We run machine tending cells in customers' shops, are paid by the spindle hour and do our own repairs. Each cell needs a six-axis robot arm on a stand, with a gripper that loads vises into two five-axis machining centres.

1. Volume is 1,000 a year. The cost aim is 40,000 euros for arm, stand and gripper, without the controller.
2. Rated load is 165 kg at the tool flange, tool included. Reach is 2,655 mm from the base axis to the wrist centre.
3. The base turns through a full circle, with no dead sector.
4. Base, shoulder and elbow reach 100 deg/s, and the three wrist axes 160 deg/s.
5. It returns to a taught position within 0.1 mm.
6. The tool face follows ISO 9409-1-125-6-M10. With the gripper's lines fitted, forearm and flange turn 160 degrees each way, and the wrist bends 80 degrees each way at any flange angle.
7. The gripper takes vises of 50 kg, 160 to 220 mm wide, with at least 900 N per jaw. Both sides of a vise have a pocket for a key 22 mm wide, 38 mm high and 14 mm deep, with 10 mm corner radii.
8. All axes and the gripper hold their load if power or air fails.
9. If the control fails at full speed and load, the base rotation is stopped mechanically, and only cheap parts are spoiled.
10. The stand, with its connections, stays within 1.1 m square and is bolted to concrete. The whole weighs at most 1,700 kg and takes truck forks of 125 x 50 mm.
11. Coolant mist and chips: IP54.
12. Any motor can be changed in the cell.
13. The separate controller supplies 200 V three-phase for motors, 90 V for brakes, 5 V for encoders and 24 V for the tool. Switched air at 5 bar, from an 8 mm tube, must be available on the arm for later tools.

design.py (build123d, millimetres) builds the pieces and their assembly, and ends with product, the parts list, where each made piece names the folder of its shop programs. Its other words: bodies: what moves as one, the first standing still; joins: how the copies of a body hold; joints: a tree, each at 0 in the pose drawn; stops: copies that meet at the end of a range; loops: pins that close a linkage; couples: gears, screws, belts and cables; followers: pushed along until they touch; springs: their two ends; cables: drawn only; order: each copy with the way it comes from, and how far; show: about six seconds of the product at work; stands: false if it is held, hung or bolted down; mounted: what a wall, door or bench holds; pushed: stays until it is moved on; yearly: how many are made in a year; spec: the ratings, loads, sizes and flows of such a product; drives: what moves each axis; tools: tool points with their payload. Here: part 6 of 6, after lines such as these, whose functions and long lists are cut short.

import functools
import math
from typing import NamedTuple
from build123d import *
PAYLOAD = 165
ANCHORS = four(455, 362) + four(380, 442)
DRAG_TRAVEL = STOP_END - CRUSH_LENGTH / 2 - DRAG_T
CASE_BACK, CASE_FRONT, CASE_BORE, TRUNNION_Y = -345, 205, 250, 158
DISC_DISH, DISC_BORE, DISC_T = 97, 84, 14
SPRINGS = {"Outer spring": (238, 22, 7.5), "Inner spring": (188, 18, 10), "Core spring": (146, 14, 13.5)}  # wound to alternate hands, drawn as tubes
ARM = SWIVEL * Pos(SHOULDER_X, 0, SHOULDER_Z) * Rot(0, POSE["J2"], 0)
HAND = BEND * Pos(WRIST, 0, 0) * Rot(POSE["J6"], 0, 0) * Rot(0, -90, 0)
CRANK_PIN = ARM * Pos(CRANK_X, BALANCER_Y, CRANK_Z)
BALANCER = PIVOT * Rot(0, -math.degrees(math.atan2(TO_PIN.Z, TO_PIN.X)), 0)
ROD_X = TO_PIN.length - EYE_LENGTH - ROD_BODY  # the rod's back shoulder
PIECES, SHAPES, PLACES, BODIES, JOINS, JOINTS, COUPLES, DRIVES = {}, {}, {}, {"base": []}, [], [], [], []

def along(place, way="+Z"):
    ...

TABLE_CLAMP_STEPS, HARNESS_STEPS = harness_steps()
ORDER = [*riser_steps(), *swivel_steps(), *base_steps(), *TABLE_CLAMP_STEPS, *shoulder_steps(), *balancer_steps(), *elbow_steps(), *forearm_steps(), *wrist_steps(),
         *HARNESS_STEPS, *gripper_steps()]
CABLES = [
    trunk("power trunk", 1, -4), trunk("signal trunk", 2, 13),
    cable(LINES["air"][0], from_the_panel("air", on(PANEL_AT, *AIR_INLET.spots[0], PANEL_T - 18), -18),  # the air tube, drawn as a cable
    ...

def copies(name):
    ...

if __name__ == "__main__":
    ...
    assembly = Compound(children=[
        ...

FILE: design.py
        *copies("Carriage"),  # Carriage
        *copies("Ball nut"),  # Ball nut
        *copies("Screw M5x30"),  # Screw M5x30
        *copies("Screw M5x25"),  # Screw M5x25
        *copies("Screw M8x45"),  # Screw M8x45
        *copies("Pulley"),  # Pulley
        *copies("End washer"),  # End washer
        *copies("Belt"),  # Belt
        *copies("Gripper driver"),  # Gripper driver
        *copies("Hose clamp"),  # Hose clamp
        *copies("Wear ring"),  # Wear ring
        *copies("Spindle circlip"),  # Spindle circlip
        *copies("Inner ring 6001"),  # Inner ring 6001
        *copies("Outer ring 6001"),  # Outer ring 6001
        *copies("Key 4x10"),  # Key 4x10
        *copies("Washer M10"),  # Washer M10
        *copies("Screw M10x25"),  # Screw M10x25
        *copies("Screw M10x35"),  # Screw M10x35
        *copies("Screw M5x20"),  # Screw M5x20
        *copies("Screw M8x65"),  # Screw M8x65
        *copies("Inner ring 6010"),  # Inner ring 6010
        *copies("Outer ring 6010"),  # Outer ring 6010
        *copies("Pinion circlip"),  # Pinion circlip
        *copies("Inner ring 6816"),  # Inner ring 6816
        *copies("Outer ring 6816"),  # Outer ring 6816
        *copies("O ring 43"),  # O ring 43
        *copies("Main motor lip seal"),  # Main motor lip seal
        *copies("Wrist motor lip seal"),  # Wrist motor lip seal
        *copies("Forearm circlip"),  # Forearm circlip
        *copies("Inner ring 6805 DT"),  # Inner ring 6805 DT
        *copies("Outer ring 6805 DT"),  # Outer ring 6805 DT
    ])

product = {
    "name": "Six-axis machine tending robot, 165 kg",
    "yearly": 1000,
    "pieces": PIECES,
    "bodies": BODIES,
    "joins": JOINS,
    "joints": JOINTS,
    "couples": COUPLES,
    "drives": DRIVES,
    "followers": [{"joint": "drag block", "between": [block, "J1 dog-1"], "pushed": True} for block in ("Drag block-1", "Drag block-2")],
    "stops": [{"joint": "drag block", "at": side * DRAG_TRAVEL, "between": [block, "Base-1"]} for side, block in ((1, "Drag block-1"), (-1, "Drag block-2"))],
    "loops": [{"between": ["balancer rod", "lower arm"], "at": CRANK_PIN.position, "axis": along(ARM, "+Y")}],
    "springs": [{"copy": f"{name}-1", "from": ["balancer", (BALANCER * Pos(CASE_FRONT - 6, 0)).position],
                 "to": ["balancer rod", (BALANCER * Pos(ROD_X - DISC_DISH, 0)).position]} for name in SPRINGS],
    "tools": [{"on": "Tool flange-1", "at": HAND.position, "payload_kg": PAYLOAD}],
    # Supply rails, all but the battery from the controller's cabinet, which is left out with its amplifiers, brake outputs and two-channel stop circuit:
    #   motors 200 V three-phase, 27 A each (65 A peak, 6 mm2) for J1 to J3 and 13 A each (32 A peak, 2.5 mm2) for J4 to J6; brakes 90 V, 0.4 A each: the two power inlets
    #   coders 5 V, 0.3 A; tool 24 V, 10 A: signal inlet; the coders' turn counters 6 V, 0.06 mA, only while the 5 V is off: battery case, with its fuse
    #   earth: from the power inlets to the lugs on the base and the panel, and a core in each motor's power cable; the riser through its bare face; air, 5 bar: air inlet
    # J1 and J2 motors, brakes and coders: their own power and coder cables, from the inlets through the J1 pipe
    # J3 to J6 motors, brakes and coders: the two trunks in the grey sleeve to the junction box, then a power and a coder cable each
    # air valves: valve lead from the junction box; gripper motor, brake and encoder: tool cable in the hose to the gripper's driver, then its motor lead
    "cables": CABLES,
    "order": ORDER,
    "show": [{"move": {"J1": -35, "J2": 60, "J3": -35, "J5": -5, "left jaw": 28}, "seconds": 1.5},
             {"move": {"J2": 75, "J3": -28, "J5": -27}, "seconds": 0.8},
             {"move": {"left jaw": -25}, "seconds": 1},
             {"move": {"J1": 45, "J2": 45, "J3": -50, "J4": 30, "J5": 15, "J6": 60}, "seconds": 1.5},
             {"move": {"J1": 0, "J2": 0, "J3": 0, "J4": 0, "J5": 0, "J6": 0, "left jaw": 0}, "seconds": 1.5}],
    "stands": False,
    "mounted": ["Floor plate-1", *[f"Floor anchor-{k + 1}" for k in range(len(ANCHORS))]],
    # the arm's 1090 kg, with an estimated 350 kg of riser and 24 kg of gripper
    "spec": {"grams": 1464000, "ip": 54, "mates": [["Tool flange-1", "PCD 125"]]},
}
